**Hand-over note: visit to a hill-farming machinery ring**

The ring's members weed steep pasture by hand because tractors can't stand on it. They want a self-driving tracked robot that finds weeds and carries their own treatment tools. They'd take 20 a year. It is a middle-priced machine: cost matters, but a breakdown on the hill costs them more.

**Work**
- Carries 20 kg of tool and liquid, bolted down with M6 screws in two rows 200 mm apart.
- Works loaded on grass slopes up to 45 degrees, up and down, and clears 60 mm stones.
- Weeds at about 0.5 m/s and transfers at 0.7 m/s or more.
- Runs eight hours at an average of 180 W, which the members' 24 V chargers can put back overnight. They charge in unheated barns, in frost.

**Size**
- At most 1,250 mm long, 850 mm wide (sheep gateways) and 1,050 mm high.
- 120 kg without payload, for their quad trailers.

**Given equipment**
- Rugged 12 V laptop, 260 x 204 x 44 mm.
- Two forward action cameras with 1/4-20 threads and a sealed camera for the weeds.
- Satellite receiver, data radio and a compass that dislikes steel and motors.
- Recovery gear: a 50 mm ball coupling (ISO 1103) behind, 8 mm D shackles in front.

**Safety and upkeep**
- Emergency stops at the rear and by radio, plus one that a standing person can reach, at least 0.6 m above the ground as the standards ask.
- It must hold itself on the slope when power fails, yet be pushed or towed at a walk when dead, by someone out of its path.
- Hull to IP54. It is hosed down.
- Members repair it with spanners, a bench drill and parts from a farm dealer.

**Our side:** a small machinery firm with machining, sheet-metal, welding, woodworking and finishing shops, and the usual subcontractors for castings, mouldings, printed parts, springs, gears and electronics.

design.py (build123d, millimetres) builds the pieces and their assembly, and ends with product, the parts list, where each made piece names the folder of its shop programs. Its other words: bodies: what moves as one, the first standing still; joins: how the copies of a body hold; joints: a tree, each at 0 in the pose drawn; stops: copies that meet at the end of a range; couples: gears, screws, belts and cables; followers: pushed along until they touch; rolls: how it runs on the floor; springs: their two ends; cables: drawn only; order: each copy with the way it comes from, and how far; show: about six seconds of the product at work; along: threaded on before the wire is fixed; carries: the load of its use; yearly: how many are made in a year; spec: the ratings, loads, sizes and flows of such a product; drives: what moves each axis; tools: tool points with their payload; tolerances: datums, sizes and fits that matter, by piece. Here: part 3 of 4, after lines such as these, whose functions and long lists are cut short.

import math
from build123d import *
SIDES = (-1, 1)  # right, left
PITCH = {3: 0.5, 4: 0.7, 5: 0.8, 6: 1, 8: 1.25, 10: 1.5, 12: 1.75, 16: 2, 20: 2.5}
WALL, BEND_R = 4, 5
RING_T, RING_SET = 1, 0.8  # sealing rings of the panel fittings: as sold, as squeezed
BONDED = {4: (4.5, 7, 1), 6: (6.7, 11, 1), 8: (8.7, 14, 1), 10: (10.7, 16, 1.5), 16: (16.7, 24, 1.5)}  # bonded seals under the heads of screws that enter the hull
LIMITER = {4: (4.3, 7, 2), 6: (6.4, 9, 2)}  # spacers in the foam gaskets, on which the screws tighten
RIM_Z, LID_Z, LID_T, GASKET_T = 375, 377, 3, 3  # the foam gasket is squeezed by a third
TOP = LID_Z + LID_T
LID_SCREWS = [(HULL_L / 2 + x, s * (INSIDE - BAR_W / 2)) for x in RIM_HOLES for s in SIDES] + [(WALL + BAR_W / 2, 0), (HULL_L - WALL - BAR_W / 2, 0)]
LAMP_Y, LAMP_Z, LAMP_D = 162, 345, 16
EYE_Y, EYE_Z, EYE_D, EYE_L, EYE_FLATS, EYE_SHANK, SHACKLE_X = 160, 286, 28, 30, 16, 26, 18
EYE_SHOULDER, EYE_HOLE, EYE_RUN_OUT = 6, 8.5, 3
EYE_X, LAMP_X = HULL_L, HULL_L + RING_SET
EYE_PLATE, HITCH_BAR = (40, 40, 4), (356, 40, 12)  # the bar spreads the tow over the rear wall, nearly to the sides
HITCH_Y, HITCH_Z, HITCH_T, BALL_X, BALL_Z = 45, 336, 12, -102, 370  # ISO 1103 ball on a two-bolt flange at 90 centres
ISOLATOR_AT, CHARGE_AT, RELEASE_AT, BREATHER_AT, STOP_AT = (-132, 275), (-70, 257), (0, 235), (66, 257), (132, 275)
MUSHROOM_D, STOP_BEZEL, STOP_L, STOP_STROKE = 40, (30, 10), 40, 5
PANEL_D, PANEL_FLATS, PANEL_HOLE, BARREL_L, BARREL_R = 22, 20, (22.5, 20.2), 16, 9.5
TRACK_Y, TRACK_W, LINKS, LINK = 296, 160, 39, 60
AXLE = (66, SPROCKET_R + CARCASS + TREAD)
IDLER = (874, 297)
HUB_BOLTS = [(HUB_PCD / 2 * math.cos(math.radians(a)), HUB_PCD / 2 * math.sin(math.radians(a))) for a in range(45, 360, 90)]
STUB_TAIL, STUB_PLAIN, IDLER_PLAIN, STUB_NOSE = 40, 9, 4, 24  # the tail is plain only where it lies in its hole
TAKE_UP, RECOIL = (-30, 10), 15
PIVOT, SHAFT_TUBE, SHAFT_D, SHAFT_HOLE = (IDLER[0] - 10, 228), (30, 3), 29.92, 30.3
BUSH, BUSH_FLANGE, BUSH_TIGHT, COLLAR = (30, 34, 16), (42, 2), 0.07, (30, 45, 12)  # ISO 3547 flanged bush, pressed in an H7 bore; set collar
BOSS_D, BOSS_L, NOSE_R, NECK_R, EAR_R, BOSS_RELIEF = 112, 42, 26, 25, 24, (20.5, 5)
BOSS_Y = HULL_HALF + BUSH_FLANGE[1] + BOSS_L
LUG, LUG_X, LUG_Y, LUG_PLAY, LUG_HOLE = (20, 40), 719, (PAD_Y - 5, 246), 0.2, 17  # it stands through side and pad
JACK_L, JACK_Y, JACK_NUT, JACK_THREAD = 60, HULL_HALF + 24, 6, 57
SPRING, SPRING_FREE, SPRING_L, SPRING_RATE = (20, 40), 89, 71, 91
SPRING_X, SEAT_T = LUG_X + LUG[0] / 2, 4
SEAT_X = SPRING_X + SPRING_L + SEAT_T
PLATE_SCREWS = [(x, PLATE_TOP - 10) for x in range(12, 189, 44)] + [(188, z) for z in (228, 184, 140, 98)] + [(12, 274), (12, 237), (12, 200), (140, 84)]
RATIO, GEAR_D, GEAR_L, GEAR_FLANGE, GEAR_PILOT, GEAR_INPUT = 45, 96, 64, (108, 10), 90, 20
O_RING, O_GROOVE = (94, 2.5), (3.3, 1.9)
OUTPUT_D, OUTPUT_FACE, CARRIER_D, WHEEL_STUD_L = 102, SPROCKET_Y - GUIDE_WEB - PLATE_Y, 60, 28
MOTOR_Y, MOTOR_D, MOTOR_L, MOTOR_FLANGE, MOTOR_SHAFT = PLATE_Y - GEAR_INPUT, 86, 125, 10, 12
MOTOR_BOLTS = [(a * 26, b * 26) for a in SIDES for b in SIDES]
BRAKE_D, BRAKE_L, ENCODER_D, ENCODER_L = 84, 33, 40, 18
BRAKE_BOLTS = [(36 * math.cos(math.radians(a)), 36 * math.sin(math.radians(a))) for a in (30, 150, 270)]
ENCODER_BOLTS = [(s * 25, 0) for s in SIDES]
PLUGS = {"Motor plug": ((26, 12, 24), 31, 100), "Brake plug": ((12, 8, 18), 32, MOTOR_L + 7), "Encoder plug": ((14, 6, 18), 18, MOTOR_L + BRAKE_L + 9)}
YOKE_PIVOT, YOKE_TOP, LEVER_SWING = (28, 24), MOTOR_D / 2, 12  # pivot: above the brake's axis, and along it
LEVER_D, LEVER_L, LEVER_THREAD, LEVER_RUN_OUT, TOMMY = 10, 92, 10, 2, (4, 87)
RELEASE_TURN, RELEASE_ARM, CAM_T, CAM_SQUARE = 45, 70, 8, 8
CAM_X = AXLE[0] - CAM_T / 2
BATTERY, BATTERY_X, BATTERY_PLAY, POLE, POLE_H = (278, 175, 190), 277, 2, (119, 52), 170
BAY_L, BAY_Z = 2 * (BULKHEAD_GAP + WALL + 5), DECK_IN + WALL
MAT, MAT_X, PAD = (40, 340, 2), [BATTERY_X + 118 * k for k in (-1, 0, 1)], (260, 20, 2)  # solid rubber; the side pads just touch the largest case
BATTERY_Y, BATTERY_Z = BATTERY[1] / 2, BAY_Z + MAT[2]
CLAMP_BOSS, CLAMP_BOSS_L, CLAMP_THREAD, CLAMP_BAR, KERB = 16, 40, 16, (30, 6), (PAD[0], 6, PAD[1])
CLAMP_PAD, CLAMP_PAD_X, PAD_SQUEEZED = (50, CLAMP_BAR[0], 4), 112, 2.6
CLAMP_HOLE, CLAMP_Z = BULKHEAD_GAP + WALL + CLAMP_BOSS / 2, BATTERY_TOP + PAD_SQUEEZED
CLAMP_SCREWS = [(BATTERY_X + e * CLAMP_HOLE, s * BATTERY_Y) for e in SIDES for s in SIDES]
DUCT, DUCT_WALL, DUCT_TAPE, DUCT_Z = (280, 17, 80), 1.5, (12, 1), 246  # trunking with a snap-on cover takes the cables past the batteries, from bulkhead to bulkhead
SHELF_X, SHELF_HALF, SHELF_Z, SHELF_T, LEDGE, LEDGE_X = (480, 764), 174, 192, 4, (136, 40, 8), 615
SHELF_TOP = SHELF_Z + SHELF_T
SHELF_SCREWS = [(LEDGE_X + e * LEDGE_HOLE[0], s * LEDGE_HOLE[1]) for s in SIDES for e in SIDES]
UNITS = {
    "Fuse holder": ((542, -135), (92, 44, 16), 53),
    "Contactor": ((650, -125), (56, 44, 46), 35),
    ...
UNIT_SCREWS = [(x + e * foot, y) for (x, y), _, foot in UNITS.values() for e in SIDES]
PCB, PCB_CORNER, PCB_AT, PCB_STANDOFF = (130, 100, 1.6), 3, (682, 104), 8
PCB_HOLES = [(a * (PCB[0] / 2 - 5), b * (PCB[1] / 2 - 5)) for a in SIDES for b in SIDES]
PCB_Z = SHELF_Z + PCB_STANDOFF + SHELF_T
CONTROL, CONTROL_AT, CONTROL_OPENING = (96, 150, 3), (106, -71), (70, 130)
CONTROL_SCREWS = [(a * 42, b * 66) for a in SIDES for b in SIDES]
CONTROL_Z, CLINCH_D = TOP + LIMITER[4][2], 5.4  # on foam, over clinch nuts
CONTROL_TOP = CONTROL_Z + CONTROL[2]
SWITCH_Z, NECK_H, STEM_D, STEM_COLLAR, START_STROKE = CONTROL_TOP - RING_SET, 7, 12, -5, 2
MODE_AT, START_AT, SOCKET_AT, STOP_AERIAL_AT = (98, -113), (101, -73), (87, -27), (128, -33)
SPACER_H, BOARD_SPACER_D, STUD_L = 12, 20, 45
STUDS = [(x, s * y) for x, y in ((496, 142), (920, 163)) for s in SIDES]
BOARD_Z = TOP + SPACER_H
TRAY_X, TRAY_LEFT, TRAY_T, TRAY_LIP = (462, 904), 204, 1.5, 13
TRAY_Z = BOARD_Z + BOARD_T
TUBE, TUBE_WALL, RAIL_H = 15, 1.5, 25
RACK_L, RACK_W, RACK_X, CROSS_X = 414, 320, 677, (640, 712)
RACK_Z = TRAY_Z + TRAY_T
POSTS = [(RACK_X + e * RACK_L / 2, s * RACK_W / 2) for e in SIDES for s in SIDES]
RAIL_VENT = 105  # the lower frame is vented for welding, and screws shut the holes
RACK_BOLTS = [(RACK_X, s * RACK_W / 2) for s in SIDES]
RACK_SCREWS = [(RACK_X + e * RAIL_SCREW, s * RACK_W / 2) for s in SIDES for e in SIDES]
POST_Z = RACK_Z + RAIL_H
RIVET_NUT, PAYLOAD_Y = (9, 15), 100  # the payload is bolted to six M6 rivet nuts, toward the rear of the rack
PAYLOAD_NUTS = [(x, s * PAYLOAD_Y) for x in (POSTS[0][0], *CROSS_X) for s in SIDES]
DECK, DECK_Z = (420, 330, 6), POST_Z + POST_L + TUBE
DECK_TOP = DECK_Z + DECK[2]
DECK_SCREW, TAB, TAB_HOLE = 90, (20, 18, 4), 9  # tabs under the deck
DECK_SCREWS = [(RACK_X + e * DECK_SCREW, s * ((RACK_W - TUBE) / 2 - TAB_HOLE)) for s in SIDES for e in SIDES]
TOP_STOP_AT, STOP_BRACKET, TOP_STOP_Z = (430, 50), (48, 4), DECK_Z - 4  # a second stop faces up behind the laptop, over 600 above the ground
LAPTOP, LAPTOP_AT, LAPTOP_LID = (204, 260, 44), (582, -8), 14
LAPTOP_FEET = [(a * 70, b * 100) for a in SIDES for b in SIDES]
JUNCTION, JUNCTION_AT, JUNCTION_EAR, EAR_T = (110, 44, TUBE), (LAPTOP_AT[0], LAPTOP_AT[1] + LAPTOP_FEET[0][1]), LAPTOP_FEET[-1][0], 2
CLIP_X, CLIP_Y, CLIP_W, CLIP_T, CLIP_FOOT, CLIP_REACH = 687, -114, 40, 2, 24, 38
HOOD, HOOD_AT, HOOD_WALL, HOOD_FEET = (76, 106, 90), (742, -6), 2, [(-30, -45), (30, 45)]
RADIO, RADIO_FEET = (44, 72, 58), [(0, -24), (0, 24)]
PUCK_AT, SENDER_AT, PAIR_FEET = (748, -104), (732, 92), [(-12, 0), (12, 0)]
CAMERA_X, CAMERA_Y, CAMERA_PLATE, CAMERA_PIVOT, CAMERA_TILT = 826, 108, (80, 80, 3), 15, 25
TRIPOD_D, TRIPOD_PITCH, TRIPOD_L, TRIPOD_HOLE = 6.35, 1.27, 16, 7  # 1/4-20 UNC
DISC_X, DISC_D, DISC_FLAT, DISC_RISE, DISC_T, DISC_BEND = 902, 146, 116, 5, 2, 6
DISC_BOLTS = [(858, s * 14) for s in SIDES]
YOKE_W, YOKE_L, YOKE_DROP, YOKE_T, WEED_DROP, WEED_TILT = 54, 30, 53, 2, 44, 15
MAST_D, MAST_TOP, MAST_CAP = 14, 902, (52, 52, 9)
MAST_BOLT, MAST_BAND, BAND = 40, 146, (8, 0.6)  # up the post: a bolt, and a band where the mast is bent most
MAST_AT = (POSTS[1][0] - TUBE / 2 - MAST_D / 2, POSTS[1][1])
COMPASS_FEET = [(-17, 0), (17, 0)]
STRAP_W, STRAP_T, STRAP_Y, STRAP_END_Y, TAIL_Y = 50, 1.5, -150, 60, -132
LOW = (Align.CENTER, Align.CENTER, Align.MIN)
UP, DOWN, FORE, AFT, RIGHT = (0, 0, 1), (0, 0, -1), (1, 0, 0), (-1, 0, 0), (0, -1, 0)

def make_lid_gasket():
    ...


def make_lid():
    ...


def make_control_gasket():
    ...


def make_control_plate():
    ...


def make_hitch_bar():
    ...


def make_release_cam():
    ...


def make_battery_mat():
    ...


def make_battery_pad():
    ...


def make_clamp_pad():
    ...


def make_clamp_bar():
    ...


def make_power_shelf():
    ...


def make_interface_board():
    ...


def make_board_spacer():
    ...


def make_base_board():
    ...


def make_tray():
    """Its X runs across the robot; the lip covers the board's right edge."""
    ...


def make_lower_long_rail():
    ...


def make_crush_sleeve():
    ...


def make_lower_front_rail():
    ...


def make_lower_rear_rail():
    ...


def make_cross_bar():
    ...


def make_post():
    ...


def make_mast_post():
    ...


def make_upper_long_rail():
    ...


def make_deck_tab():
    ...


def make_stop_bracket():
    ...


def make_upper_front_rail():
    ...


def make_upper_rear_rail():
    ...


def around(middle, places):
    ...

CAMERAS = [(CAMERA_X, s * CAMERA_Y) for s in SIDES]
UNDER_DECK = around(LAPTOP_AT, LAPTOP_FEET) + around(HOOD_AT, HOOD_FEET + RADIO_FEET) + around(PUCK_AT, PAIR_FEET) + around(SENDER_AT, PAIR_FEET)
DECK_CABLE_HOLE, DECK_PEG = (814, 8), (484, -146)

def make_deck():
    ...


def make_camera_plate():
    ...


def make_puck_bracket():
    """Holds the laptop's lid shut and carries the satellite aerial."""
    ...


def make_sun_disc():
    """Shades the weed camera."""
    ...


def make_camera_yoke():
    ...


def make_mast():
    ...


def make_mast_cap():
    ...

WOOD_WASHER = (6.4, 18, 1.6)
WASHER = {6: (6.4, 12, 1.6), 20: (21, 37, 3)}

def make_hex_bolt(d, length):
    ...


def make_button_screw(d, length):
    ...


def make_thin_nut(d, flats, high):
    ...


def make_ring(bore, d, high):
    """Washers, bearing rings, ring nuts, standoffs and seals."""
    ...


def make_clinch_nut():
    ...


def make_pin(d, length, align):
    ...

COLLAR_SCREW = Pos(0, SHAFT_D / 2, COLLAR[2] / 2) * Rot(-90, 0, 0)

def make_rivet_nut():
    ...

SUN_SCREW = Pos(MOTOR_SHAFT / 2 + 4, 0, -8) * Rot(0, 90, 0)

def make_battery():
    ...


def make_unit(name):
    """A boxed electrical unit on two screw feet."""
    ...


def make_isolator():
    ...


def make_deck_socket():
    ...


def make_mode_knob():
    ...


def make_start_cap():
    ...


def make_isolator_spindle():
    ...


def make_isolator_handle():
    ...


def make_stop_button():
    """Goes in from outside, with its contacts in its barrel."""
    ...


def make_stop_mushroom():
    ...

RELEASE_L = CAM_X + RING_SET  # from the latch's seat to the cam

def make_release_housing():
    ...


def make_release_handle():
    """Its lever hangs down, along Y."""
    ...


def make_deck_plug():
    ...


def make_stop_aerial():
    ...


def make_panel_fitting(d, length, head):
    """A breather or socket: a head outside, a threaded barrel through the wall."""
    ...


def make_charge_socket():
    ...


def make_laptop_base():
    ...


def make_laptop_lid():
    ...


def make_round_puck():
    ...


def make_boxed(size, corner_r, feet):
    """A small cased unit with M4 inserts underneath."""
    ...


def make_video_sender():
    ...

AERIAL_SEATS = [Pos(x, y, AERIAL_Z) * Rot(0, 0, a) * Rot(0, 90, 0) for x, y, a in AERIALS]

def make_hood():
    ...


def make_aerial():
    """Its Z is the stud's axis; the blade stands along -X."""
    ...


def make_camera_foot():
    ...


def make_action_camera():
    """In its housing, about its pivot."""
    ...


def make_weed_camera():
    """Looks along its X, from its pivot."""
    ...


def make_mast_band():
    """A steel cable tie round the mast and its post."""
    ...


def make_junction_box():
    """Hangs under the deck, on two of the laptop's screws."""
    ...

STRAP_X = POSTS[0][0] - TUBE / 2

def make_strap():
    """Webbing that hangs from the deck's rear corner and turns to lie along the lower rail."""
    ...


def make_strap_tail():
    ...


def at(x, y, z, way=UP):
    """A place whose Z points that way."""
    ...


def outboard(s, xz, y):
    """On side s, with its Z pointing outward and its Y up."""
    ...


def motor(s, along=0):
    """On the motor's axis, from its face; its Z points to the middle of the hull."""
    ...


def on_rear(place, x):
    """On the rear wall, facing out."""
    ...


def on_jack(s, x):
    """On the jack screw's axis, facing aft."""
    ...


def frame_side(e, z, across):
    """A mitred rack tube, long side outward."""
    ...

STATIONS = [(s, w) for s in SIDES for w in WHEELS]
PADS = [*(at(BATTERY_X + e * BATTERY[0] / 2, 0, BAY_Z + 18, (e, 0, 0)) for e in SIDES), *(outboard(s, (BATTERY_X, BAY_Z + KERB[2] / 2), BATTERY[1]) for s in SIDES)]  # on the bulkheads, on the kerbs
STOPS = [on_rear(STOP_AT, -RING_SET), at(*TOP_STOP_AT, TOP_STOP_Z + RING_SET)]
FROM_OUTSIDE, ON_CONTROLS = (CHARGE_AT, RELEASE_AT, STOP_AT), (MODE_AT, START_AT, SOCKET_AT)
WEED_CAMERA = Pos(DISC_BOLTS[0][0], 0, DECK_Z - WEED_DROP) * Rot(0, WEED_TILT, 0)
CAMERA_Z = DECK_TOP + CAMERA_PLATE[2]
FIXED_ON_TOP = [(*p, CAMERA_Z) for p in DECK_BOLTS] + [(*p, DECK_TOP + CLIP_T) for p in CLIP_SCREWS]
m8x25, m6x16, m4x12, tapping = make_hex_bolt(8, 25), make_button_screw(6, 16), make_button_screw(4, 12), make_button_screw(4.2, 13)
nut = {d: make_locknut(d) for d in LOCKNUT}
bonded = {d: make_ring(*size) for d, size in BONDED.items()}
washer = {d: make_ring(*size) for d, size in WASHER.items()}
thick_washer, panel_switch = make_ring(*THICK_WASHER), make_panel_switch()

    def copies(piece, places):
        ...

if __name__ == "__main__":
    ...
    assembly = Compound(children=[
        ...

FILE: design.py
        at(WALL + HITCH_BAR[2] / 2, 0, HITCH_Z, FORE) * make_hitch_bar(),  # Hitch bar-1
        *copies(bonded[16], [at(-HITCH_T, s * HITCH_Y, HITCH_Z, AFT) for s in SIDES]),  # Hitch bolt seal
        *copies(make_hex_bolt(16, 55), [at(-HITCH_T - BONDED[16][2], s * HITCH_Y, HITCH_Z, AFT) for s in SIDES]),  # Hitch bolt
        *copies(nut[16], [at(WALL + HITCH_BAR[2], s * HITCH_Y, HITCH_Z, FORE) for s in SIDES]),  # Hitch nut
        on_rear(CHARGE_AT, -RING_SET) * make_charge_socket(),  # Charge socket-1
        on_rear(ISOLATOR_AT, RING_SET) * make_isolator(),  # Isolator-1
        on_rear(ISOLATOR_AT, RING_SET) * make_isolator_spindle(),  # Isolator spindle-1
        on_rear(ISOLATOR_AT, RING_SET) * make_isolator_handle(),  # Isolator handle-1
        *copies(make_stop_button(), STOPS),  # Stop button
        *copies(make_stop_mushroom(), STOPS),  # Stop mushroom
        on_rear(RELEASE_AT, -RING_SET) * make_release_housing(),  # Release housing-1
        on_rear(RELEASE_AT, -RING_SET) * make_release_handle(),  # Release handle-1
        at(CAM_X, *RELEASE_AT, FORE) * make_release_cam(),  # Release cam-1
        at(CAM_X + CAM_T, *RELEASE_AT, FORE) * make_ring(*WOOD_WASHER),  # Cam washer-1
        at(CAM_X + CAM_T + WOOD_WASHER[2], *RELEASE_AT, FORE) * make_button_screw(6, 12),  # Cam screw, thread lock-1
        at(0, *BREATHER_AT, AFT) * make_ring(12, 18, RING_T),  # Breather seal-1
        at(-RING_SET, *BREATHER_AT, AFT) * make_panel_fitting(12, 12, (18, 8)),  # Breather-1
        at(WALL, *BREATHER_AT, FORE) * make_thin_nut(12, 18, 6),  # Breather nut-1
        *copies(make_battery_mat(), [Pos(x, 0, BAY_Z) for x in MAT_X]),  # Battery mat
        *copies(make_battery(), [Pos(BATTERY_X, s * BATTERY_Y, BATTERY_Z) * Rot(0, 0, 90 + 90 * s) for s in SIDES]),  # Battery
        *copies(make_battery_pad(), PADS),  # Battery pad
        *copies(make_clamp_pad(), [Pos(BATTERY_X + e * CLAMP_PAD_X, s * BATTERY_Y, CLAMP_Z - CLAMP_PAD[2]) for s in SIDES for e in SIDES]),  # Clamp pad
        *copies(make_clamp_bar(), [Pos(BATTERY_X, s * BATTERY_Y, CLAMP_Z + CLAMP_BAR[1] / 2) for s in SIDES]),  # Clamp bar
        *copies(make_button_screw(6, 20), [at(x, y, CLAMP_Z + CLAMP_BAR[1]) for x, y in CLAMP_SCREWS]),  # Clamp screw, nylon patch
        Pos(0, 0, SHELF_Z) * make_power_shelf(),  # Power shelf-1
        *copies(make_button_screw(6, 12), [at(x, y, SHELF_TOP) for x, y in SHELF_SCREWS]),  # Shelf screw, thread lock
        Pos(*UNITS["Fuse holder"][0], SHELF_TOP) * make_unit("Fuse holder"),  # Fuse holder-1
        Pos(*UNITS["Contactor"][0], SHELF_TOP) * make_unit("Contactor"),  # Contactor-1
        Pos(*UNITS["Motor driver"][0], SHELF_TOP) * make_unit("Motor driver"),  # Motor driver-1
        Pos(*UNITS["Fuse block"][0], SHELF_TOP) * make_unit("Fuse block"),  # Fuse block-1
        Pos(*UNITS["Converter"][0], SHELF_TOP) * make_unit("Converter"),  # Converter-1

        Pos(*UNITS["Stop receiver"][0], SHELF_TOP) * make_unit("Stop receiver"),  # Stop receiver-1
        Pos(*UNITS["Safety relay"][0], SHELF_TOP) * make_unit("Safety relay"),  # Safety relay-1
        Pos(*UNITS["Shunt regulator"][0], SHELF_TOP) * make_unit("Shunt regulator"),  # Shunt regulator-1
        *copies(make_button_screw(4, 8), [at(x, y, SHELF_TOP + 3) for x, y in UNIT_SCREWS]),  # Unit screw, nylon patch
        *copies(make_ring(3, 4.2, PCB_Z - SHELF_Z), [Pos(x, y, SHELF_Z) for x, y in around(PCB_AT, PCB_HOLES)]),  # Standoff
        Pos(*PCB_AT, PCB_Z) * make_interface_board(),  # Interface board-1
        *copies(make_button_screw(3, 8), [at(x, y, PCB_Z + PCB[2]) for x, y in around(PCB_AT, PCB_HOLES)]),  # Board screw, nylon patch
        Pos(0, 0, RIM_Z) * make_lid_gasket(),  # Lid gasket-1
        Pos(0, 0, LID_Z) * make_lid(),  # Lid-1
        *copies(make_ring(*LIMITER[6]), [at(x, y, RIM_Z) for x, y in LID_SCREWS]),  # Lid spacer
        *copies(bonded[6], [at(x, y, TOP) for x, y in LID_SCREWS]),  # Lid screw seal
        *copies(m6x16, [at(x, y, TOP + BONDED[6][2]) for x, y in LID_SCREWS]),  # Lid screw, nylon patch
        Pos(*CONTROL_AT, TOP) * make_control_gasket(),  # Control gasket-1
        Pos(0, 0, CONTROL_Z) * make_control_plate(),  # Control plate-1
        *copies(make_clinch_nut(), [at(x, y, LID_Z, DOWN) for x, y in around(CONTROL_AT, CONTROL_SCREWS)]),  # Clinch nut
        *copies(make_ring(*LIMITER[4]), [at(x, y, TOP) for x, y in around(CONTROL_AT, CONTROL_SCREWS)]),  # Control spacer
        *copies(bonded[4], [at(x, y, CONTROL_TOP) for x, y in around(CONTROL_AT, CONTROL_SCREWS)]),  # Control screw seal
        *copies(m4x12, [at(x, y, CONTROL_TOP + BONDED[4][2]) for x, y in around(CONTROL_AT, CONTROL_SCREWS)]),  # Control plate screw, thread lock
        Pos(*MODE_AT, SWITCH_Z) * panel_switch,  # Mode switch-1
        Pos(*MODE_AT, SWITCH_Z) * make_mode_knob(),  # Mode knob-1
        Pos(*START_AT, SWITCH_Z) * panel_switch,  # Start button-1
        Pos(*START_AT, SWITCH_Z) * make_start_cap(),  # Start cap-1
        Pos(*SOCKET_AT, SWITCH_Z) * make_deck_socket(),  # Deck socket-1
        *copies(make_ring(PANEL_D, 28, RING_T), [*(at(*p, CONTROL_Z, DOWN) for p in ON_CONTROLS), *(on_rear(p, 0) for p in FROM_OUTSIDE), at(WALL, *ISOLATOR_AT, FORE), at(*TOP_STOP_AT, TOP_STOP_Z)]),  # Panel seal
        *copies(make_ring(PANEL_D, 29, 5), [*(at(*p, CONTROL_TOP) for p in ON_CONTROLS), *(at(WALL, *p, FORE) for p in FROM_OUTSIDE), on_rear(ISOLATOR_AT, 0), at(*TOP_STOP_AT, TOP_STOP_Z - STOP_BRACKET[1], DOWN)]),  # Panel nut
        Pos(*SOCKET_AT, SWITCH_Z) * make_deck_plug(),  # Deck plug-1
        Pos(*STOP_AERIAL_AT, CONTROL_TOP) * make_ring(6, 10, RING_T),  # Aerial seal-1
        Pos(*STOP_AERIAL_AT, CONTROL_TOP + RING_SET) * make_stop_aerial(),  # Stop aerial-1
        *copies(make_thin_nut(6, 10, 3), [at(*STOP_AERIAL_AT, CONTROL_Z, DOWN), *(Pos(*HOOD_AT, DECK_TOP) * p * Pos(0, 0, -HOOD_WALL) * Rot(180, 0, 0) for p in AERIAL_SEATS)]),  # Aerial nut
        *copies(make_pin(6, STUD_L, LOW), [at(x, y, LID_Z) for x, y in STUDS]),  # Lid stud
        *copies(make_board_spacer(), [at(x, y, TOP) for x, y in STUDS]),  # Board spacer
        Pos(0, 0, BOARD_Z) * make_base_board(),  # Base board-1
        Pos(sum(TRAY_X) / 2, 0, TRAY_Z) * Rot(0, 0, 90) * make_tray(),  # Tray-1
        *copies(make_ring(*WOOD_WASHER), [*(at(x, y, RACK_Z if x < TRAY_X[1] else TRAY_Z) for x, y in STUDS), *(at(x, y, BOARD_Z, DOWN) for x, y in RACK_BOLTS)]),  # Board washer
        *copies(nut[6], [at(x, y, (RACK_Z if x < TRAY_X[1] else TRAY_Z) + WASHER[6][2]) for x, y in STUDS]),  # Stud nut
        *copies(make_lower_long_rail(), [frame_side(s, RACK_Z + RAIL_H / 2, False) for s in SIDES]),  # Lower long rail
        frame_side(1, RACK_Z + RAIL_H / 2, True) * make_lower_front_rail(),  # Lower front rail-1
        frame_side(-1, RACK_Z + RAIL_H / 2, True) * make_lower_rear_rail(),  # Lower rear rail-1
        *copies(make_cross_bar(), [Pos(x, 0, RACK_Z + RAIL_H / 2) * Rot(0, 0, 90) for x in CROSS_X]),  # Cross bar
        *copies(make_post(), [Pos(x, y, POST_Z) * Rot(0, 0, 180 * (x > RACK_X)) * Rot(0, -90, 0) for x, y in (POSTS[0], *POSTS[2:])]),  # Post
        Pos(*POSTS[1], POST_Z) * Rot(0, -90, 0) * make_mast_post(),  # Mast post-1
        *copies(make_upper_long_rail(), [frame_side(s, DECK_Z - TUBE / 2, False) for s in SIDES]),  # Upper long rail
        *copies(make_deck_tab(), [Pos(x, y, DECK_Z - TAB[2]) * Rot(0, 0, 180 * (y < 0)) for x, y in DECK_SCREWS]),  # Deck tab
        frame_side(1, DECK_Z - TUBE / 2, True) * make_upper_front_rail(),  # Upper front rail-1
        frame_side(-1, DECK_Z - TUBE / 2, True) * make_upper_rear_rail(),  # Upper rear rail-1
        Pos(*TOP_STOP_AT, TOP_STOP_Z - STOP_BRACKET[1]) * make_stop_bracket(),  # Stop bracket-1
        *copies(make_crush_sleeve(), [at(x, y, RACK_Z + TUBE_WALL) for x, y in RACK_BOLTS]),  # Crush sleeve
        *copies(make_rivet_nut(), [at(x, y, POST_Z) for x, y in PAYLOAD_NUTS]),  # Payload nut
        *copies(washer[6], [at(x, y, POST_Z) for x, y in RACK_BOLTS]),  # Rack washer
        *copies(make_hex_bolt(6, 60), [at(x, y, BOARD_Z - WASHER[6][2], DOWN) for x, y in RACK_BOLTS]),  # Rack bolt
        *copies(nut[6], [at(x, y, POST_Z + WASHER[6][2]) for x, y in RACK_BOLTS]),  # Rack nut
        *copies(make_button_screw(4.2, 9.5), [outboard(s, (RACK_X + e * RAIL_VENT, RACK_Z + RAIL_H / 2), (RACK_W + TUBE) / 2) for s in SIDES for e in SIDES]),  # Rail screw
        *copies(make_button_screw(4.2, 22), [at(x, y, BOARD_Z, DOWN) for x, y in RACK_SCREWS]),  # Rack screw
        Pos(0, 0, DECK_Z) * make_deck(),  # Deck-1
        *copies(m4x12, [at(x, y, DECK_TOP) for x, y in DECK_SCREWS]),  # Deck screw, nylon patch
        Pos(*LAPTOP_AT, DECK_TOP) * make_laptop_base(),  # Laptop base-1
        Pos(*LAPTOP_AT, DECK_TOP) * make_laptop_lid(),  # Laptop lid-1
        Pos(CLIP_X, CLIP_Y, DECK_TOP) * make_puck_bracket(),  # Puck bracket-1
        Pos(CLIP_X - 22, CLIP_Y, DECK_TOP + LAPTOP[2] + CLIP_T) * make_round_puck(),  # Satellite aerial-1
        Pos(*PUCK_AT, DECK_TOP) * make_boxed((52, 52, 17), 12, PAIR_FEET),  # Satellite receiver-1
        Pos(*SENDER_AT, DECK_TOP) * make_video_sender(),  # Video sender-1
        Pos(*HOOD_AT, DECK_TOP) * make_boxed(RADIO, 10, RADIO_FEET),  # Data radio-1
        Pos(*HOOD_AT, DECK_TOP) * make_hood(),  # Radio hood-1
        *copies(make_aerial(), [Pos(*HOOD_AT, DECK_TOP) * p for p in AERIAL_SEATS]),  # Aerial
        Pos(*JUNCTION_AT, DECK_Z) * make_junction_box(),  # Junction box-1
        *copies(m4x12, [at(x, y, DECK_Z - EAR_T * (y == JUNCTION_AT[1]), DOWN) for x, y in UNDER_DECK]),  # Device screw, nylon patch
        *copies(make_camera_plate(), [Pos(*c, DECK_TOP) for c in CAMERAS]),  # Camera plate
        *copies(make_camera_foot(), [Pos(*c, CAMERA_Z) for c in CAMERAS]),  # Camera foot
        *copies(make_action_camera(), [Pos(*c, CAMERA_Z + CAMERA_PIVOT) for c in CAMERAS]),  # Camera
        *copies(make_button_screw(TRIPOD_D, TRIPOD_L), [at(x, y, DECK_Z, DOWN) for x, y in CAMERAS]),  # Camera screw
        Pos(DISC_X, 0, DECK_TOP) * make_sun_disc(),  # Sun disc-1
        Pos(DISC_BOLTS[0][0], 0, DECK_Z) * Rot(0, 0, 90) * make_camera_yoke(),  # Camera yoke-1
        WEED_CAMERA * make_weed_camera(),  # Weed camera-1
        *copies(make_button_screw(6, 12), [WEED_CAMERA * outboard(s, (0, 0), YOKE_W / 2 + YOKE_T) for s in SIDES]),  # Yoke screw, nylon patch
        *copies(make_button_screw(4, 16), [at(*p) for p in FIXED_ON_TOP]),  # Deck bolt
        *copies(nut[4], [at(x, y, DECK_Z, DOWN) for x, y, _ in FIXED_ON_TOP]),  # Deck nut
        *copies(make_button_screw(4, 25), [at(x, y, DECK_Z - YOKE_T, DOWN) for x, y in DISC_BOLTS]),  # Disc bolt
        *copies(nut[4], [at(x, y, DECK_TOP + DISC_T) for x, y in DISC_BOLTS]),  # Disc nut
        at(*DECK_PEG, DECK_Z, DOWN) * make_button_screw(4, 30),  # Peg screw-1
        at(*DECK_PEG, DECK_TOP) * nut[4],  # Peg nut-1
        Pos(*MAST_AT, RACK_Z) * make_mast(),  # Mast-1
        at(MAST_AT[0] - MAST_D / 2, MAST_AT[1], POST_Z + MAST_BOLT, AFT) * make_button_screw(4, 35),  # Mast screw-1
        at(POSTS[1][0] + TUBE / 2, MAST_AT[1], POST_Z + MAST_BOLT, FORE) * nut[4],  # Mast nut-1
        Pos(*MAST_AT, POST_Z + MAST_BAND) * make_mast_band(),  # Mast band-1
        Pos(*MAST_AT, MAST_TOP - MAST_CAP[2]) * make_mast_cap(),  # Mast cap-1
        Pos(*MAST_AT, MAST_TOP) * make_boxed((52, 50, 22), 5, COMPASS_FEET),  # Compass-1
        *copies(make_button_screw(4, 16), [at(x, y, MAST_TOP - MAST_CAP[2], DOWN) for x, y in around(MAST_AT, COMPASS_FEET)]),  # Compass screw, nylon patch
        Location() * make_strap(),  # Strap-1
        Pos(POSTS[0][0], TAIL_Y, POST_Z) * make_strap_tail(),  # Strap tail-1
        *copies(tapping, [at(STRAP_X - STRAP_T, STRAP_Y, DECK_Z - TUBE / 2, AFT), *(at(POSTS[0][0], y, POST_Z + STRAP_T) for y in (STRAP_END_Y, TAIL_Y))]),  # Strap screw
    ])


# ---- The product

def named(name, first=1, last=None):
    return [f"{name}-{k}" for k in range(first, (last or first) + 1)]


def share(k, counts):
    """The k-th set of copies, from each piece's count in a set."""
    return [copy for name, n in counts.items() for copy in named(name, k * n + 1, k * n + n)]


def made(name, material, finish, **more):
    return {name: {"folder": name.lower().replace(" ", "_"), "material": material, "finish": finish, **more}}


def unit(title, finish, material, grams, *threads):
    return {"bought": title, "finish": finish, "material": material, "grams": grams, **({"threads": list(threads)} if threads else {})}


def thread(d, start, end, male=False, pitch=None):
    return {"male": male, "d": d, "pitch": pitch or PITCH[d], "from": list(start), "to": list(end)}


def inserts(places, d=4, z=0, depth=9):
    return [thread(d, (x, y, z), (x, y, z + depth)) for x, y in places]


def swing(x):
    """Degrees by which an idler's boss turns on its shaft when the idler moves forward by x."""
    lead, arm = IDLER[0] - PIVOT[0], math.dist(IDLER, PIVOT)
    return math.degrees(math.asin((lead + x) / arm) - math.asin(lead / arm))


def spot(place, x=0, y=0, z=0):
    return tuple((place * Pos(x, y, z)).position)


SHEET, BAR, EXTRUDED, STEEL, PLY = "aluminium 5052-H32", "aluminium 6061-T6", "aluminium 6063-T6", "mild steel S235", "plywood"
YELLOW, BLACK, DARK, PLASTIC = "#f2b81c paint", "black paint", "#26232b paint", "black plastic"
GEARBOX = f"planetary wheel gearbox size 100, two stages, {RATIO}:1, 120 N m rated, 240 peak, with sealed output bearings for 5 kN"
MOTOR = "brushless DC motor 24 V 600 W 3000 rpm 1.9 N m, with Hall sensors, winding thermistor and sunk socket"
BRAKE = "spring-applied brake 24 V 12 W 4 N m with hand release, release switch and sunk socket"
ENCODER = "incremental encoder 500 lines 5 V, with socket"
ISOLATOR_NAME = "battery isolator switch 24 V 150 A, IP67, with detents and keyed neck"
STOP_NAME = "emergency stop button 22 mm with 40 mm mushroom, IP65 at front and back, keyed, latching, two positive-opening contacts, normally closed, 24 V 3 A"
MODE_NAME = "selector switch 22 mm, IP65, keyed, two positions with detents, 24 V 1 A"
START_NAME = "push button 22 mm, IP65, keyed, with spring return, 24 V 1 A"
RELEASE_NAME = f"spring-return lever handle M22 x 1.5, IP65, keyed, {RELEASE_TURN} degrees between stops, no detent, with eye and {CAM_SQUARE} mm square"
CAMERA = "action camera 5 V 3 W in housing, on friction tilt mount with thumb screw"
LAPTOP_NAME = "rugged laptop computer 12 V 30 W"
SHACKLE = "stainless D shackle 8 mm with screw pin"
NECK, BARREL = [thread(PANEL_D, (0, 0, 0), (0, 0, z), True, 1.5) for z in (NECK_H, -BARREL_L)]

pieces = {
    **{k: v for n in ("Hull belly", "Hull side", "Battery floor", "Bulkhead", "Shelf ledge", "Idler pad", "Lid", "Side plate") for k, v in made(n, SHEET, YELLOW).items()},
    **{k: v for n in ("Long rim", "Cross rim", "Clamp boss", "Battery kerb", "Jack lug") for k, v in made(n, EXTRUDED, YELLOW).items()},
    **{k: v for n in ("Eye plate", "Power shelf", "Control plate") for k, v in made(n, SHEET, "aluminium").items()},
    **{k: v for n in ("Board spacer", "Hitch bar") for k, v in made(n, BAR, "aluminium").items()},
    **{k: v for n in ("Tray", "Camera plate", "Camera yoke") for k, v in made(n, SHEET, BLACK).items()},
    **{k: v for n in ("Wheel", "Wheel hub", "Guide disc") for k, v in made(n, BAR, DARK).items()},
    **{k: v for n in ("Beam foot", "Deck tab", "Stop bracket", "Lower long rail", "Lower front rail", "Lower rear rail", "Cross bar", "Post", "Mast post", "Upper long rail", "Upper front rail", "Upper rear rail")
       for k, v in made(n, STEEL, BLACK).items()},
    **made("Axle beam", "structural steel S355", BLACK),
    **made("Axle arm", "structural steel S355", BLACK),
    **made("Sprocket", "structural steel S355", DARK),
    **made("Stub axle", "alloy steel 42CrMo4", "zinc steel"),
    **made("Idler axle", "alloy steel 42CrMo4", "zinc steel", threads=[thread(20, (0, 0, -STUB_TAIL), (0, 0, -IDLER_PLAIN), True)]),
    **made("Pivot shaft", "structural steel S355", "nickel"),
    **made("Spring plunger", "steel C45", "zinc steel"),
    **made("Brake lever", "stainless steel 304", "stainless steel"),
    **made("Release cam", "acetal (POM)", "white plastic"),
    **made("Bearing spacer", STEEL, "zinc steel"),
    **made("Crush sleeve", STEEL, "zinc steel"),
    **made("Idler boss", BAR, YELLOW, threads=[thread(20, (0, 0, BOSS_RELIEF[1]), (0, 0, BOSS_L - BOSS_RELIEF[1]))]),
    **made("Tow eye", "stainless steel 304", "stainless steel", threads=[thread(12, (0, 0, -EYE_SHANK), (0, 0, -EYE_RUN_OUT), True)]),
    **made("Clamp bar", EXTRUDED, "aluminium"),
    **made("Battery mat", "rubber EPDM", "black rubber"),
    **made("Battery pad", "rubber EPDM", "black rubber"),
    **made("Clamp pad", "foam", "black rubber"),
    **made("Lid gasket", "foam", "black rubber"),
    **made("Control gasket", "foam", "black rubber"),
    **made("Interface board", "FR4", "green plastic"),
    **made("Base board", PLY, "beech"),
    **made("Deck", PLY, "cherry"),
    **made("Mast cap", PLY, "beech"),
    **made("Mast", "beech", "beech"),
    **made("Puck bracket", "steel DC01", BLACK),
    **made("Sun disc", SHEET, "white paint"),
    **{name: {"bought": size, "finish": "zinc steel"} for size, names in {
        "ISO4017 M6x60": ["Rack bolt"], "ISO4017 M8x25": ["Wheel bolt"], "ISO4017 M8x35": ["Gearbox bolt, thread lock"], "ISO4017 M10x25": ["Side plate bolt"],
        f"ISO4017 M12x{JACK_L}": ["Jack screw"], "ISO4017 M16x55": ["Hitch bolt"],
        "ISO7380 M3x8": ["Encoder screw, thread lock", "Board screw, nylon patch"], "ISO7380 M4x8": ["Unit screw, nylon patch"], "ISO7380 M4x10": ["Side plate screw, thread lock"],
        "ISO7380 M4x12": ["Device screw, nylon patch", "Deck screw, nylon patch", "Control plate screw, thread lock"],
        "ISO7380 M4x16": ["Deck bolt", "Compass screw, nylon patch"], "ISO7380 M4x25": ["Disc bolt"], "ISO7380 M4x30": ["Peg screw"], "ISO7380 M4x35": ["Mast screw"], "ISO7380 M6x12": ["Yoke screw, nylon patch", "Shelf screw, thread lock", "Cam screw, thread lock"],
        "ISO7380 M6x16": ["Lid screw, nylon patch"], "ISO7380 M6x20": ["Clamp screw, nylon patch"], "ISO7380 M8x20": ["Beam screw"],
        "ISO4762 M4x40": ["Brake screw, thread lock"], "ISO4762 M5x20": ["Motor screw, thread lock"], "ISO4026 M4x5": ["Sun set screw, thread lock"], "ISO4026 M6x8": ["Collar screw, thread lock"],
        "TAPPING 4.2x9.5": ["Rail screw"], "TAPPING 4.2x13": ["Strap screw"], "TAPPING 4.2x22": ["Rack screw"],
        "ISO10511 M4": ["Deck nut", "Disc nut", "Peg nut", "Mast nut"], "ISO7040 M6": ["Stud nut", "Rack nut"], "ISO7040 M8": ["Beam nut", "Gearbox nut", "Sprocket nut", "Wheel nut"], "ISO7040 M10": ["Side plate nut"],
        "ISO7040 M12": ["Axle nut", "Plunger nut", "Eye nut"], "ISO7040 M16": ["Hitch nut"], "ISO7040 M20": ["Arm nut"], "ISO4035 M12": ["Jack nut"],
        "CLINCH M4": ["Clinch nut"], "ISO4035 M6": ["Aerial nut"], "ISO4035 M12x1.5": ["Breather nut"], "ISO4035 M16x1.5": ["Lamp nut"],
        "ISO7089 M6": ["Rack washer"], "ISO7089 M20": ["Arm washer"],
        f"STUD M6x{STUD_L}": ["Lid stud"], "STANDOFF M3x12": ["Standoff"], "BEARING 6204": ["Wheel bearing outer ring", "Wheel bearing inner ring"],
    }.items() for name in names},
    "Track": unit(f"rubber track {TRACK_W} x {LINK} x {LINKS}, steel corded", "#2b2730 rubber", "rubber", 7000),
    **{name: unit(f"bonded seal M{d}, steel with NBR lip", "zinc steel", STEEL, grams) for name, (d, grams) in
       {"Control screw seal": (4, 0.15), "Lid screw seal": (6, 0.4), "Beam screw seal": (8, 0.6), "Gearbox bolt seal": (8, 0.6), "Side plate bolt seal": (10, 1.1), "Hitch bolt seal": (16, 2.3)}.items()},
    **{name: unit(f"flat sealing ring NBR {size} x {RING_T}", "black rubber", "rubber NBR", 0.2) for name, size in
       {"Aerial seal": "6 x 10", "Breather seal": "12 x 18", "Lamp seal": "16 x 22", "Panel seal": "22 x 28"}.items()},
    "Lid spacer": unit("stainless spacer 6.4 x 9 x 2", "stainless steel", "stainless steel 304", 0.5),
    "Control spacer": unit("stainless spacer 4.3 x 7 x 2", "stainless steel", "stainless steel 304", 0.4),
    "Gearbox O-ring": {"bought": f"ORING {O_RING[0]}x{O_RING[1]}", "finish": "black rubber", "material": "rubber NBR"},
    **{name: unit("large washer ISO 7093 M6", "zinc steel", STEEL, 2.8) for name in ("Board washer", "Cam washer")},
    **{name: unit("heavy washer DIN 7349 M12", "zinc steel", "steel C45", 27) for name in ("Axle washer", "Plunger washer")},
    "Recoil spring": unit(f"compression die spring ISO 10243, medium load, {SPRING[1]} x {SPRING[0]}, free length {SPRING_FREE}, {SPRING_RATE} N/mm, coated", "blue paint", "spring steel", 270),
    "Pivot bush": unit(f"flanged polymer plain bearing ISO 3547, {BUSH[0]} x {BUSH[1]} x {BUSH[2]}", "dark grey plastic", "PA6-GF30", 6),
    "Set collar": unit(f"set collar {COLLAR[0]} x {COLLAR[1]} x {COLLAR[2]}, tapped M6", "stainless steel", "stainless steel 304", 82, thread(6, spot(COLLAR_SCREW), spot(COLLAR_SCREW, z=(COLLAR[1] - SHAFT_D) / 2))),
    "Payload nut": unit("rivet nut M6 with small head", "zinc steel", STEEL, 4, thread(6, (0, 0, 0.5), (0, 0, 2 - RIVET_NUT[1]))),
    "Cable duct": unit(f"self-adhesive trunking {DUCT[2]} x {DUCT[1]}, {DUCT[0]} long, with snap-on cover", "grey plastic", "PVC", 110),
    "Cable clip": unit("self-adhesive twin cable clip 4 mm", PLASTIC, "PA6", 3),
    "Mast band": unit("coated stainless cable tie 8 mm", BLACK, "stainless steel 316", 4),
    "Junction box": unit("sealed junction box 12 V 6 A with three fused ways, six cable glands and USB to RS-485 adapter", PLASTIC, "ASA", 85),
    "Gearbox case": unit(GEARBOX, DARK, "ductile iron", 2300, *inserts(MOTOR_BOLTS, 5, -GEAR_INPUT, 13)),
    "Gearbox output": unit(GEARBOX, DARK, "case-hardening steel 16MnCr5", 2200, *[thread(8, (*p, OUTPUT_FACE + WHEEL_STUD_L), (*p, OUTPUT_FACE), True) for p in HUB_BOLTS]),
    "Gearbox plug": unit(GEARBOX, "zinc steel", STEEL, 16),
    "Sun gear": unit(GEARBOX, "steel", "case-hardening steel 16MnCr5", 100, thread(4, spot(SUN_SCREW, z=1), spot(SUN_SCREW, z=-5))),
    "Motor stator": unit(MOTOR, BLACK, STEEL, 2300, *inserts(BRAKE_BOLTS, 4, MOTOR_L, -10)),
    "Motor rotor": unit(MOTOR, "steel", STEEL, 1100),
    "Brake": unit(BRAKE, "zinc steel", STEEL, 800, *inserts(ENCODER_BOLTS, 3, BRAKE_L, -9)),
    "Brake yoke": unit(BRAKE, "zinc steel", STEEL, 30, thread(8, (0, YOKE_TOP - YOKE_PIVOT[0] - 2 * LEVER_RUN_OUT + 0.5, 0), (0, YOKE_TOP - YOKE_PIVOT[0] - LEVER_THREAD - 2, 0))),
    "Brake disc": unit(BRAKE, "steel", STEEL, 90),
    "Encoder": unit(ENCODER, PLASTIC, "PBT-GF30", 30),
    "Encoder disc": unit(ENCODER, "aluminium", BAR, 6),
    "Motor plug": unit("keyed latching plug, 3 poles 60 A and 7 signal poles", PLASTIC, "PA6", 25),
    "Brake plug": unit("keyed latching plug, 4 poles 3 A", PLASTIC, "PA6", 3),
    "Encoder plug": unit("keyed latching angle plug, 6 poles 1 A", PLASTIC, "PA6", 3),
    "Battery": unit("lithium iron phosphate battery 12.8 V 75 Ah with built-in heater, for two in series, 75 A, 150 A peak, L3 case with handles, M6 terminals", "dark grey plastic", "PP", 10500),
    "Fuse holder": unit("main fuse holder 32 V with fuses 125 A and 25 A and a negative stud", PLASTIC, "PA6-GF30 V0", 120),
    "Contactor": unit("contactor 24 V coil 7 W with varistor, 150 A, with mirror contact, precharge resistor and bypass diode", PLASTIC, "PA6-GF30 V0", 380),
    "Motor driver": unit("regenerative brushless motor driver 24 V, 2 x 60 A, with current limit, quick-stop and safe-torque-off inputs, encoder counters and thermistor inputs", "aluminium", BAR, 550),
    "Fuse block": unit("blade fuse block, 4 ways with negative bus, fuses 5 and 10 A", PLASTIC, "PA6-GF30 V0", 70),
    "Converter": unit("DC-DC converter 24 V to 12 V 6 A", "aluminium", BAR, 110),
    "Stop receiver": unit("radio stop receiver 24 V 1 W with two 3 A relays that open when the signal is lost, sold with latching hand transmitter", PLASTIC, "ABS", 30),
    "Safety relay": unit("two-channel safety relay 24 V 3 W, ISO 13849 category 3, monitored manual reset and feedback, two instant and two 0.5 s delayed contacts 6 A", "yellow plastic", "PA6-GF30 V0", 280),
    "Shunt regulator": unit("self-powered shunt regulator 30 V 60 A with 0.5 ohm braking resistor, 1.8 kW for 10 s", "aluminium", BAR, 600),
    "Isolator": unit(ISOLATOR_NAME, PLASTIC, "PA6-GF30 V0", 130, NECK),
    "Isolator spindle": unit(ISOLATOR_NAME, PLASTIC, "PA6-GF30 V0", 5),
    "Isolator handle": unit("push-on isolator handle for a 10 mm D spindle", "red plastic", "PA6", 15),
    "Stop button": unit(STOP_NAME, "yellow plastic", "PA6", 40, BARREL),
    "Stop mushroom": unit(STOP_NAME, "red plastic", "PA6", 15),
    "Release housing": unit(RELEASE_NAME, "chrome", "zinc", 75, BARREL),
    "Release handle": unit(RELEASE_NAME, "stainless steel", "stainless steel 304", 165, thread(6, (0, 0, 0.5 - RELEASE_L - CAM_T), (0, 0, 13 - RELEASE_L - CAM_T))),
    "Mode switch": unit(MODE_NAME, "#1f3a36 plastic", "PA6", 30, NECK),
    "Mode knob": unit(MODE_NAME, "#1f3a36 plastic", "PA6", 5),
    "Start button": unit(START_NAME, PLASTIC, "PA6", 30, NECK),
    "Start cap": unit(START_NAME, "#cfc4ea plastic", "PA6", 7),
    "Deck socket": unit("keyed panel socket IP68, 8 poles, 10 A", PLASTIC, "PA6", 25, NECK),
    "Deck plug": unit("keyed cable plug IP68, 8 poles, 10 A, latching", PLASTIC, "PA6", 30),
    "Panel nut": unit("ring nut M22 x 1.5", "chrome", "brass C360", 9, thread(PANEL_D, (0, 0, 0), (0, 0, 5), pitch=1.5)),
    "Stop aerial": unit("whip aerial 868 MHz on bulkhead mount", PLASTIC, "PA6", 12, thread(6, (0, 0, 0), (0, 0, -12), True)),
    "Charge socket": unit("keyed charging socket 24 V 20 A with cap and two break contacts", PLASTIC, "PA6", 35, BARREL),
    "Breather": unit("membrane vent M12 x 1.5", PLASTIC, "PA6", 4, thread(12, (0, 0, 0), (0, 0, -12), True, 1.5)),
    "Lamp": unit("sealed LED lamp 24 V 1 W, M16 x 1.5", "chrome", BAR, 18, thread(LAMP_D, (0, 0, 0), (0, 0, -18), True, 1.5)),
    "Tow ball": unit("flange tow ball 50 mm, two bolts at 90", "zinc steel", "steel C45", 1500),
    "Ball cap": unit("tow ball cap 50 mm", PLASTIC, "TPE", 25),
    "Shackle": unit(SHACKLE, "stainless steel", "stainless steel 316", 65, thread(8, (0, -EYE_FLATS / 2 - 9.2, 0), (0, -EYE_FLATS / 2 - 0.8, 0))),
    "Shackle pin": unit(SHACKLE, "stainless steel", "stainless steel 316", 18, thread(8, (0, 0, -EYE_FLATS - 10), (0, 0, -EYE_FLATS - 19), True)),
    "Laptop base": unit(LAPTOP_NAME, PLASTIC, "PC-ABS", 1700, *inserts(LAPTOP_FEET)),
    "Laptop lid": unit(LAPTOP_NAME, "#eeeef2 paint", "PC-ABS", 600),
    "Satellite aerial": unit("self-adhesive GNSS patch aerial", "dark grey plastic", "ASA", 45),
    "Satellite receiver": unit("GNSS receiver 5 V 0.5 W, USB", PLASTIC, "ASA", 60, *inserts(PAIR_FEET)),
    "Video sender": unit("video transmitter 12 V 1 A with two 5 V camera ports and whip aerial", PLASTIC, "ASA", 80, *inserts(PAIR_FEET)),
    "Data radio": unit("three-stream data radio 12 V 6 W", "white plastic", "ASA", 160, *inserts(RADIO_FEET)),
    "Radio hood": unit("clear stock enclosure 106 x 76 x 90, drilled", "clear", "PC", 95, *inserts(HOOD_FEET)),
    "Aerial": unit("blade aerial 2.4 GHz on bulkhead mount", PLASTIC, "ASA", 25, thread(6, (0, 0, 0), (0, 0, -7), True)),
    "Camera foot": unit(CAMERA, PLASTIC, "PC", 30, thread(TRIPOD_D, (0, 0, 0), (0, 0, 6), pitch=TRIPOD_PITCH)),
    "Camera screw": unit("button head screw 1/4-20 UNC x 5/8 with nylon patch", "stainless steel", "stainless steel 304", 5, thread(TRIPOD_D, (0, 0, 0), (0, 0, -TRIPOD_L), True, TRIPOD_PITCH)),
    "Camera": unit(CAMERA, "#8d8a9c plastic", "PC", 140),
    "Weed camera": unit("sealed machine-vision camera 5 V 2 W, USB", "#24202e plastic", BAR, 190, *[thread(6, (0, s * YOKE_W / 2, 0), (0, s * (YOKE_W / 2 - 12), 0)) for s in SIDES]),
    "Compass": unit("compass and attitude sensor 5 V 0.3 W, USB", "white plastic", "ASA", 45, *inserts(COMPASS_FEET)),
    "Strap": unit("webbing strap 50 mm", "#3c3744 fabric", "fabric", 30),
    "Strap tail": unit("hook-and-loop strap end 50 mm", "#2b2730 fabric", "fabric", 8),
}

HANDS = ("right", "left")
STATION_NAMES = [f"{hand} {wheel}" for hand in HANDS for wheel in ("middle wheel", "front wheel", "idler")]
IDLERS = (2, 5)
WHEEL_SET = {"Wheel hub": 1, "Wheel": 1, "Wheel bolt": 4, "Wheel nut": 4, "Wheel bearing outer ring": 2}
AXLE_SET = {"Wheel bearing inner ring": 2, "Bearing spacer": 1, "Axle washer": 1, "Axle nut": 1}
DRIVE_SET = {"Gearbox output": 1, "Gearbox plug": 1, "Sprocket": 1, "Guide disc": 2, "Sprocket nut": 4}

bodies, joints, couples, followers, stops, springs, drives = {"hull": ["Hull belly-1"]}, [], [], [], [], [], []

for k, (s, hand) in enumerate(zip(SIDES, HANDS)):
    n = k + 1
    bodies |= {
        f"{hand} sprocket": share(k, DRIVE_SET),
        f"{hand} rotor": share(k, {"Motor rotor": 1, "Sun gear": 1, "Sun set screw, thread lock": 1, "Brake disc": 1, "Encoder disc": 1}),
        f"{hand} brake lever": share(k, {"Brake yoke": 1, "Brake lever": 1}),
        f"{hand} tensioner": share(k, {"Idler boss": 1, "Idler axle": 1, "Pivot bush": 2}) + share(IDLERS[k], AXLE_SET),
        f"{hand} recoil": share(k, {"Spring plunger": 1, "Jack nut": 1, "Plunger washer": 1, "Plunger nut": 1}),
        f"{hand} jack": [f"Jack screw-{n}"],
        f"{hand} shackle": share(k, {"Shackle": 1, "Shackle pin": 1}),
        f"{hand} camera": [f"Camera-{n}"],
    }
    joints += [
        {"name": f"{hand} track", "type": "hinge", "on": "hull", "moves": f"{hand} sprocket", "at": [AXLE[0], s * TRACK_Y, AXLE[1]], "axis": [0, 1, 0]},
        {"name": f"{hand} rotor", "type": "hinge", "on": "hull", "moves": f"{hand} rotor", "at": spot(motor(s)), "axis": [0, 1, 0]},
        {"name": f"{hand} brake lever", "type": "hinge", "on": "hull", "moves": f"{hand} brake lever", "at": spot(motor(s, MOTOR_L), 0, *YOKE_PIVOT), "axis": [-s, 0, 0], "range": [0, LEVER_SWING]},
        {"name": f"{hand} recoil", "type": "slide", "on": "hull", "moves": f"{hand} recoil", "at": spot(on_jack(s, LUG_X)), "axis": FORE, "range": [-RECOIL, 0]},
        {"name": f"{hand} jack", "type": "screw", "on": f"{hand} recoil", "moves": f"{hand} jack", "at": spot(on_jack(s, SEAT_X)), "axis": FORE, "pitch": PITCH[12], "range": [360 * x / PITCH[12] for x in TAKE_UP]},
        {"name": f"{hand} take-up", "type": "hinge", "on": "hull", "moves": f"{hand} tensioner", "at": spot(outboard(s, PIVOT, BOSS_Y - BOSS_L / 2)), "axis": [0, 1, 0], "range": [swing(x) for x in TAKE_UP]},
        {"name": f"{hand} shackle", "type": "hinge", "on": "hull", "moves": f"{hand} shackle", "at": [EYE_X + SHACKLE_X, s * EYE_Y, EYE_Z], "axis": [0, 1, 0], "slack": True},
        {"name": f"{hand} camera tilt", "type": "hinge", "on": "hull", "moves": f"{hand} camera", "at": [*CAMERAS[k], CAMERA_Z + CAMERA_PIVOT], "axis": [0, 1, 0],
         "range": [-CAMERA_TILT, CAMERA_TILT], "holds_by": [f"Camera foot-{n}", f"Camera-{n}"]},
    ]
    couples += [{"follows": f"{hand} rotor", "drive": f"{hand} track", "ratio": RATIO, "between": [f"Sun gear-{n}", f"Gearbox output-{n}"], "unit": True}]
    # The jack pushes the boss forward, and the track pulls it back; the brake's own springs return the lever
    followers += [{"joint": f"{hand} take-up", "between": [f"Idler boss-{n}", f"Jack screw-{n}"], "pushed": True},
                  {"joint": f"{hand} brake lever", "between": [f"Brake lever-{n}", "Release cam-1"], "toward": -1}]
    stops += [{"joint": f"{hand} recoil", "at": x, "between": [f"{piece}-{n}", f"Jack lug-{n}"]} for x, piece in ((-RECOIL, "Spring plunger"), (0, "Plunger washer"))]
    springs += [{"copy": f"Recoil spring-{n}", "from": ["hull", spot(on_jack(s, SPRING_X))], "to": [f"{hand} recoil", spot(on_jack(s, SPRING_X + SPRING_L))]}]
    # 1.9 N m x 45 x 92% = 78 N m at 29 A, and 150 at the driver's limit of 56 A; 3,000 rpm / 45 = 400 degrees a second = 0.8 m/s.
    # A 45 degree climb with the payload asks 60 N m. The gears run backward, so while its brakes are held off the robot can be pushed or towed at a walk.
    drives += [{"joint": f"{hand} track", "by": [f"Motor stator-{n}", f"Motor rotor-{n}"], "rated": 78, "peak": 150, "speed": 400, "brake": True}]
for k, (name, (s, (x, z))) in enumerate(zip(STATION_NAMES, STATIONS)):
    hand, n = HANDS[s > 0], (s > 0) + 1
    bodies[name] = share(k, WHEEL_SET)
    joints += [{"name": name, "type": "hinge", "on": f"{hand} tensioner" if k in IDLERS else "hull", "moves": name, "at": [x, s * TRACK_Y, z], "axis": [0, 1, 0]}]
    couples += [{"follows": name, "drive": f"{hand} track", "between": [f"Wheel-{k + 1}", f"Sprocket-{n}"], "belt": f"Track-{n}"}]
for name, kind, case, moving, place, axis, end in (
    ("brake release", "hinge", None, ["Release handle-1", "Release cam-1", "Cam washer-1", "Cam screw, thread lock-1"], (0, *RELEASE_AT), FORE, RELEASE_TURN),
    ("isolator", "hinge", "Isolator-1", ["Isolator spindle-1", "Isolator handle-1"], (0, *ISOLATOR_AT), AFT, 90),
    ("emergency stop", "slide", "Stop button-1", ["Stop mushroom-1"], (0, *STOP_AT), FORE, STOP_STROKE),
    ("top emergency stop", "slide", "Stop button-2", ["Stop mushroom-2"], (*TOP_STOP_AT, TOP_STOP_Z), DOWN, STOP_STROKE),
    ("mode", "hinge", "Mode switch-1", ["Mode knob-1"], (*MODE_AT, SWITCH_Z), DOWN, 90),
    ("start", "slide", "Start button-1", ["Start cap-1"], (*START_AT, SWITCH_Z), DOWN, START_STROKE),
):
    bodies[name] = moving
    joints += [{"name": name, "type": kind, "on": "hull", "moves": name, "at": place, "axis": axis, "range": [0, end], "holds_by": [case, moving[0]] if case else "hand"}]

LOWER_ENDS, UPPER_ENDS = ("Lower rear rail-1", "Lower front rail-1"), ("Upper rear rail-1", "Upper front rail-1")
POST_NAMES = ("Post-1", "Mast post-1", "Post-2", "Post-3")
welds = [  # TIG on the hull, MIG on the beams and the rack
    *[(f"{name}-{n}", f"Hull side-{n}") for name in ("Long rim", "Shelf ledge", "Idler pad", "Jack lug") for n in (1, 2)],
    *[(f"{name}-{n}", "Hull belly-1") for name in ("Hull side", "Cross rim") for n in (1, 2)], ("Battery floor-1", "Hull belly-1"),
    *[(f"{name}-{n}", "Battery floor-1") for name in ("Hull side", "Bulkhead", "Battery kerb") for n in (1, 2)],
    *[(f"Bulkhead-{a}", f"Hull side-{b}") for a in (1, 2) for b in (1, 2)],
    *[(f"Cross rim-{a}", f"Long rim-{b}") for a in (1, 2) for b in (1, 2)],
    *[(boss, f"Bulkhead-{k + 1}") for k in (0, 1) for boss in share(k, {"Clamp boss": 2})],
    *[(copy, f"Axle beam-{k + 1}") for k in (0, 1) for copy in share(k, {"Axle arm": 2, "Beam foot": 2})],
    *[(f"Axle arm-{n}", f"Beam foot-{n}") for n in range(1, 5)],
    *[(f"Idler pad-{n}", other) for n in (1, 2) for other in (f"Long rim-{n}", f"Jack lug-{n}")],
    *[(tab, f"Upper long rail-{k + 1}") for k in (0, 1) for tab in share(k, {"Deck tab": 2})], ("Stop bracket-1", UPPER_ENDS[0]),
    *[(f"Lower long rail-{n}", other) for n in (1, 2) for other in (*LOWER_ENDS, *named("Cross bar", 1, 2))],
    *[(f"Upper long rail-{n}", other) for n in (1, 2) for other in UPPER_ENDS],
    *[(post, f"{level} long rail-{k % 2 + 1}") for k, post in enumerate(POST_NAMES) for level in ("Lower", "Upper")],
    *[(post, ends[k // 2]) for k, post in enumerate(POST_NAMES) for ends in (LOWER_ENDS, UPPER_ENDS)],
]
joins = [
    *[[*pair, "weld"] for pair in welds],
    *[[ring, f"Wheel hub-{k + 1}", "press"] for k in range(len(STATIONS)) for ring in share(k, {"Wheel bearing outer ring": 2})],
    *[[f"Encoder disc-{n}", f"Motor rotor-{n}", "press"] for n in (1, 2)],
    *[[f"{plug}-{n}", f"{socket}-{n}", "snap"] for plug, socket in zip(PLUGS, ("Motor stator", "Brake", "Encoder")) for n in (1, 2)],
    *[[bush, f"Idler boss-{k + 1}", "press"] for k in (0, 1) for bush in share(k, {"Pivot bush": 2})],
    *[[copy, "Lid-1", "press"] for copy in named("Lid stud", 1, 4) + named("Clinch nut", 1, 4)],
    *[[post, "Power shelf-1", "press"] for post in named("Standoff", 1, 4)],
    *[[nut, bar, "crimp"] for k, bar in enumerate((LOWER_ENDS[0], *named("Cross bar", 1, 2))) for nut in share(k, {"Payload nut": 2})],
    # The pivot shaft and the bolted joints through the hull's skin are bedded in polyurethane adhesive sealant
    *[["Pivot shaft-1", f"{name}-{n}", "glue"] for name in ("Hull side", "Idler pad") for n in (1, 2)],
    *[[f"Side plate-{n}", f"Hull side-{n}", "glue"] for n in (1, 2)], *[[spacer, "Lid-1", "glue"] for spacer in named("Board spacer", 1, 4)],
    *[[copy, "Hull belly-1", "glue"] for copy in (*named("Beam foot", 1, 4), *named("Tow eye", 1, 2), "Tow ball-1")],
    *[[f"Cable duct-{n}", f"Hull side-{n}", "glue"] for n in (1, 2)],
    *[[mat, "Battery floor-1", "glue"] for mat in named("Battery mat", 1, len(MAT_X))],
    *[[pad, seat, "glue"] for pad, seat in zip(named("Battery pad", 1, 4), [*named("Bulkhead", 1, 2), *named("Battery kerb", 1, 2)])],
    *[[pad, f"Clamp bar-{k + 1}", "glue"] for k in (0, 1) for pad in share(k, {"Clamp pad": 2})],
    ["Lid gasket-1", "Lid-1", "glue"], ["Cable clip-1", "Hull side-2", "glue"], ["Isolator handle-1", "Isolator spindle-1", "press"],
    *[["Mast band-1", other, "tie"] for other in ("Mast-1", "Mast post-1")],
    ["Mast cap-1", "Mast-1", "glue"], ["Satellite aerial-1", "Puck bracket-1", "glue"], ["Ball cap-1", "Tow ball-1", "snap"],
    ["Deck plug-1", "Deck socket-1", "press"],  # it pushes on and latches
]


def put(copies, way=None, travel=40):
    copies = [copies] if isinstance(copies, str) else copies
    return {"put": copies, **({"from": list(way), "travel": travel} if way else {})}


def each(copies, way, travel=40):
    return [put(copy, way, travel) for copy in copies]


def group(name, steps, way=None, travel=40, path=None):
    """Built aside, then put in."""
    return [{"group": name, "steps": steps}, {"put": [f"@{name}"], "path": path} if path else put(f"@{name}", way, travel)]


def hull_steps():
    steps = [put("Hull belly-1"), put("Battery floor-1", UP, 220), *each(named("Battery kerb", 1, 2), UP)]
    for n, e in enumerate(SIDES, 1):
        steps += group(f"bulkhead {n}", [put(f"Bulkhead-{n}"), put(share(n - 1, {"Clamp boss": 2}), (e, 0, 0))], UP, 220)
    for n, s in enumerate(SIDES, 1):
        inward = (0, -s, 0)
        steps += group(f"hull side {n}", [put(f"Hull side-{n}"), *each([f"{name}-{n}" for name in ("Idler pad", "Jack lug", "Shelf ledge", "Long rim")], inward, 60)], (0, s, 0), 80)
    steps += each(named("Cross rim", 1, 2), UP)
    for k in (0, 1):
        steps += group(f"axle beam {k + 1}", [put(f"Axle beam-{k + 1}"), put(share(k, {"Beam foot": 2}), UP), *[put(arm, (0, s, 0)) for arm, s in zip(share(k, {"Axle arm": 2}), SIDES)]], DOWN, 100)
    return steps + [put(named("Beam screw seal", 1, 8), UP, 240), put(named("Beam screw", 1, 8), UP, 240), put(named("Beam nut", 1, 8), DOWN)]


def from_inside(copies, s, far, along=0):
    """Lowered into the hull, and pushed toward side s."""
    return {"put": copies, "path": [[0, -s * far, 0], *[[along, 0, 0]] * bool(along), [0, 0, 300]]}


def plate_steps(k):
    """The side plate, and the bolts that are the gearbox's studs."""
    s, nuts = SIDES[k], share(k, {"Side plate nut": 3})
    out = (0, s, 0)
    return [put(f"Side plate-{k + 1}", out), *[from_inside(share(k, {name: 4}), s, 50, 8) for name in ("Gearbox bolt seal", "Gearbox bolt, thread lock")],
            put(share(k, {"Side plate bolt seal": 3}), out), put(share(k, {"Side plate bolt": 3, "Side plate screw, thread lock": len(PLATE_SCREWS)}), out),
            from_inside(nuts[:2], s, 30, 8), from_inside(nuts[2:], s, 30, -80)]


def drive_steps(k):
    n, s = k + 1, SIDES[k]
    out, inward = (0, s, 0), (0, -s, 0)
    gearmotor = [put(share(k, {"Gearbox case": 1, "Gearbox output": 1, "Gearbox plug": 1, "Sun gear": 1}))]
    for parts in ({"Gearbox O-ring": 1}, {"Motor stator": 1, "Motor rotor": 1}, {"Motor screw, thread lock": 4}, {"Brake": 1, "Brake yoke": 1, "Brake disc": 1}, {"Brake screw, thread lock": 3},
                  {"Encoder": 1, "Encoder disc": 1}, {"Encoder screw, thread lock": 2}):
        gearmotor += [put(share(k, parts), inward, 140)]
    gearmotor += [put(f"Sun set screw, thread lock-{n}", tuple((motor(s) * SUN_SCREW).z_axis.direction), 50)]
    return [*group(f"gearmotor {n}", gearmotor, out, 210), put(share(k, {"Gearbox nut": 4}), out, 100), put(f"Brake lever-{n}", UP, 220),
            *each([f"Guide disc-{2 * n - 1}", f"Sprocket-{n}", f"Guide disc-{2 * n}"], out, 50), put(share(k, {"Sprocket nut": 4}), out)]
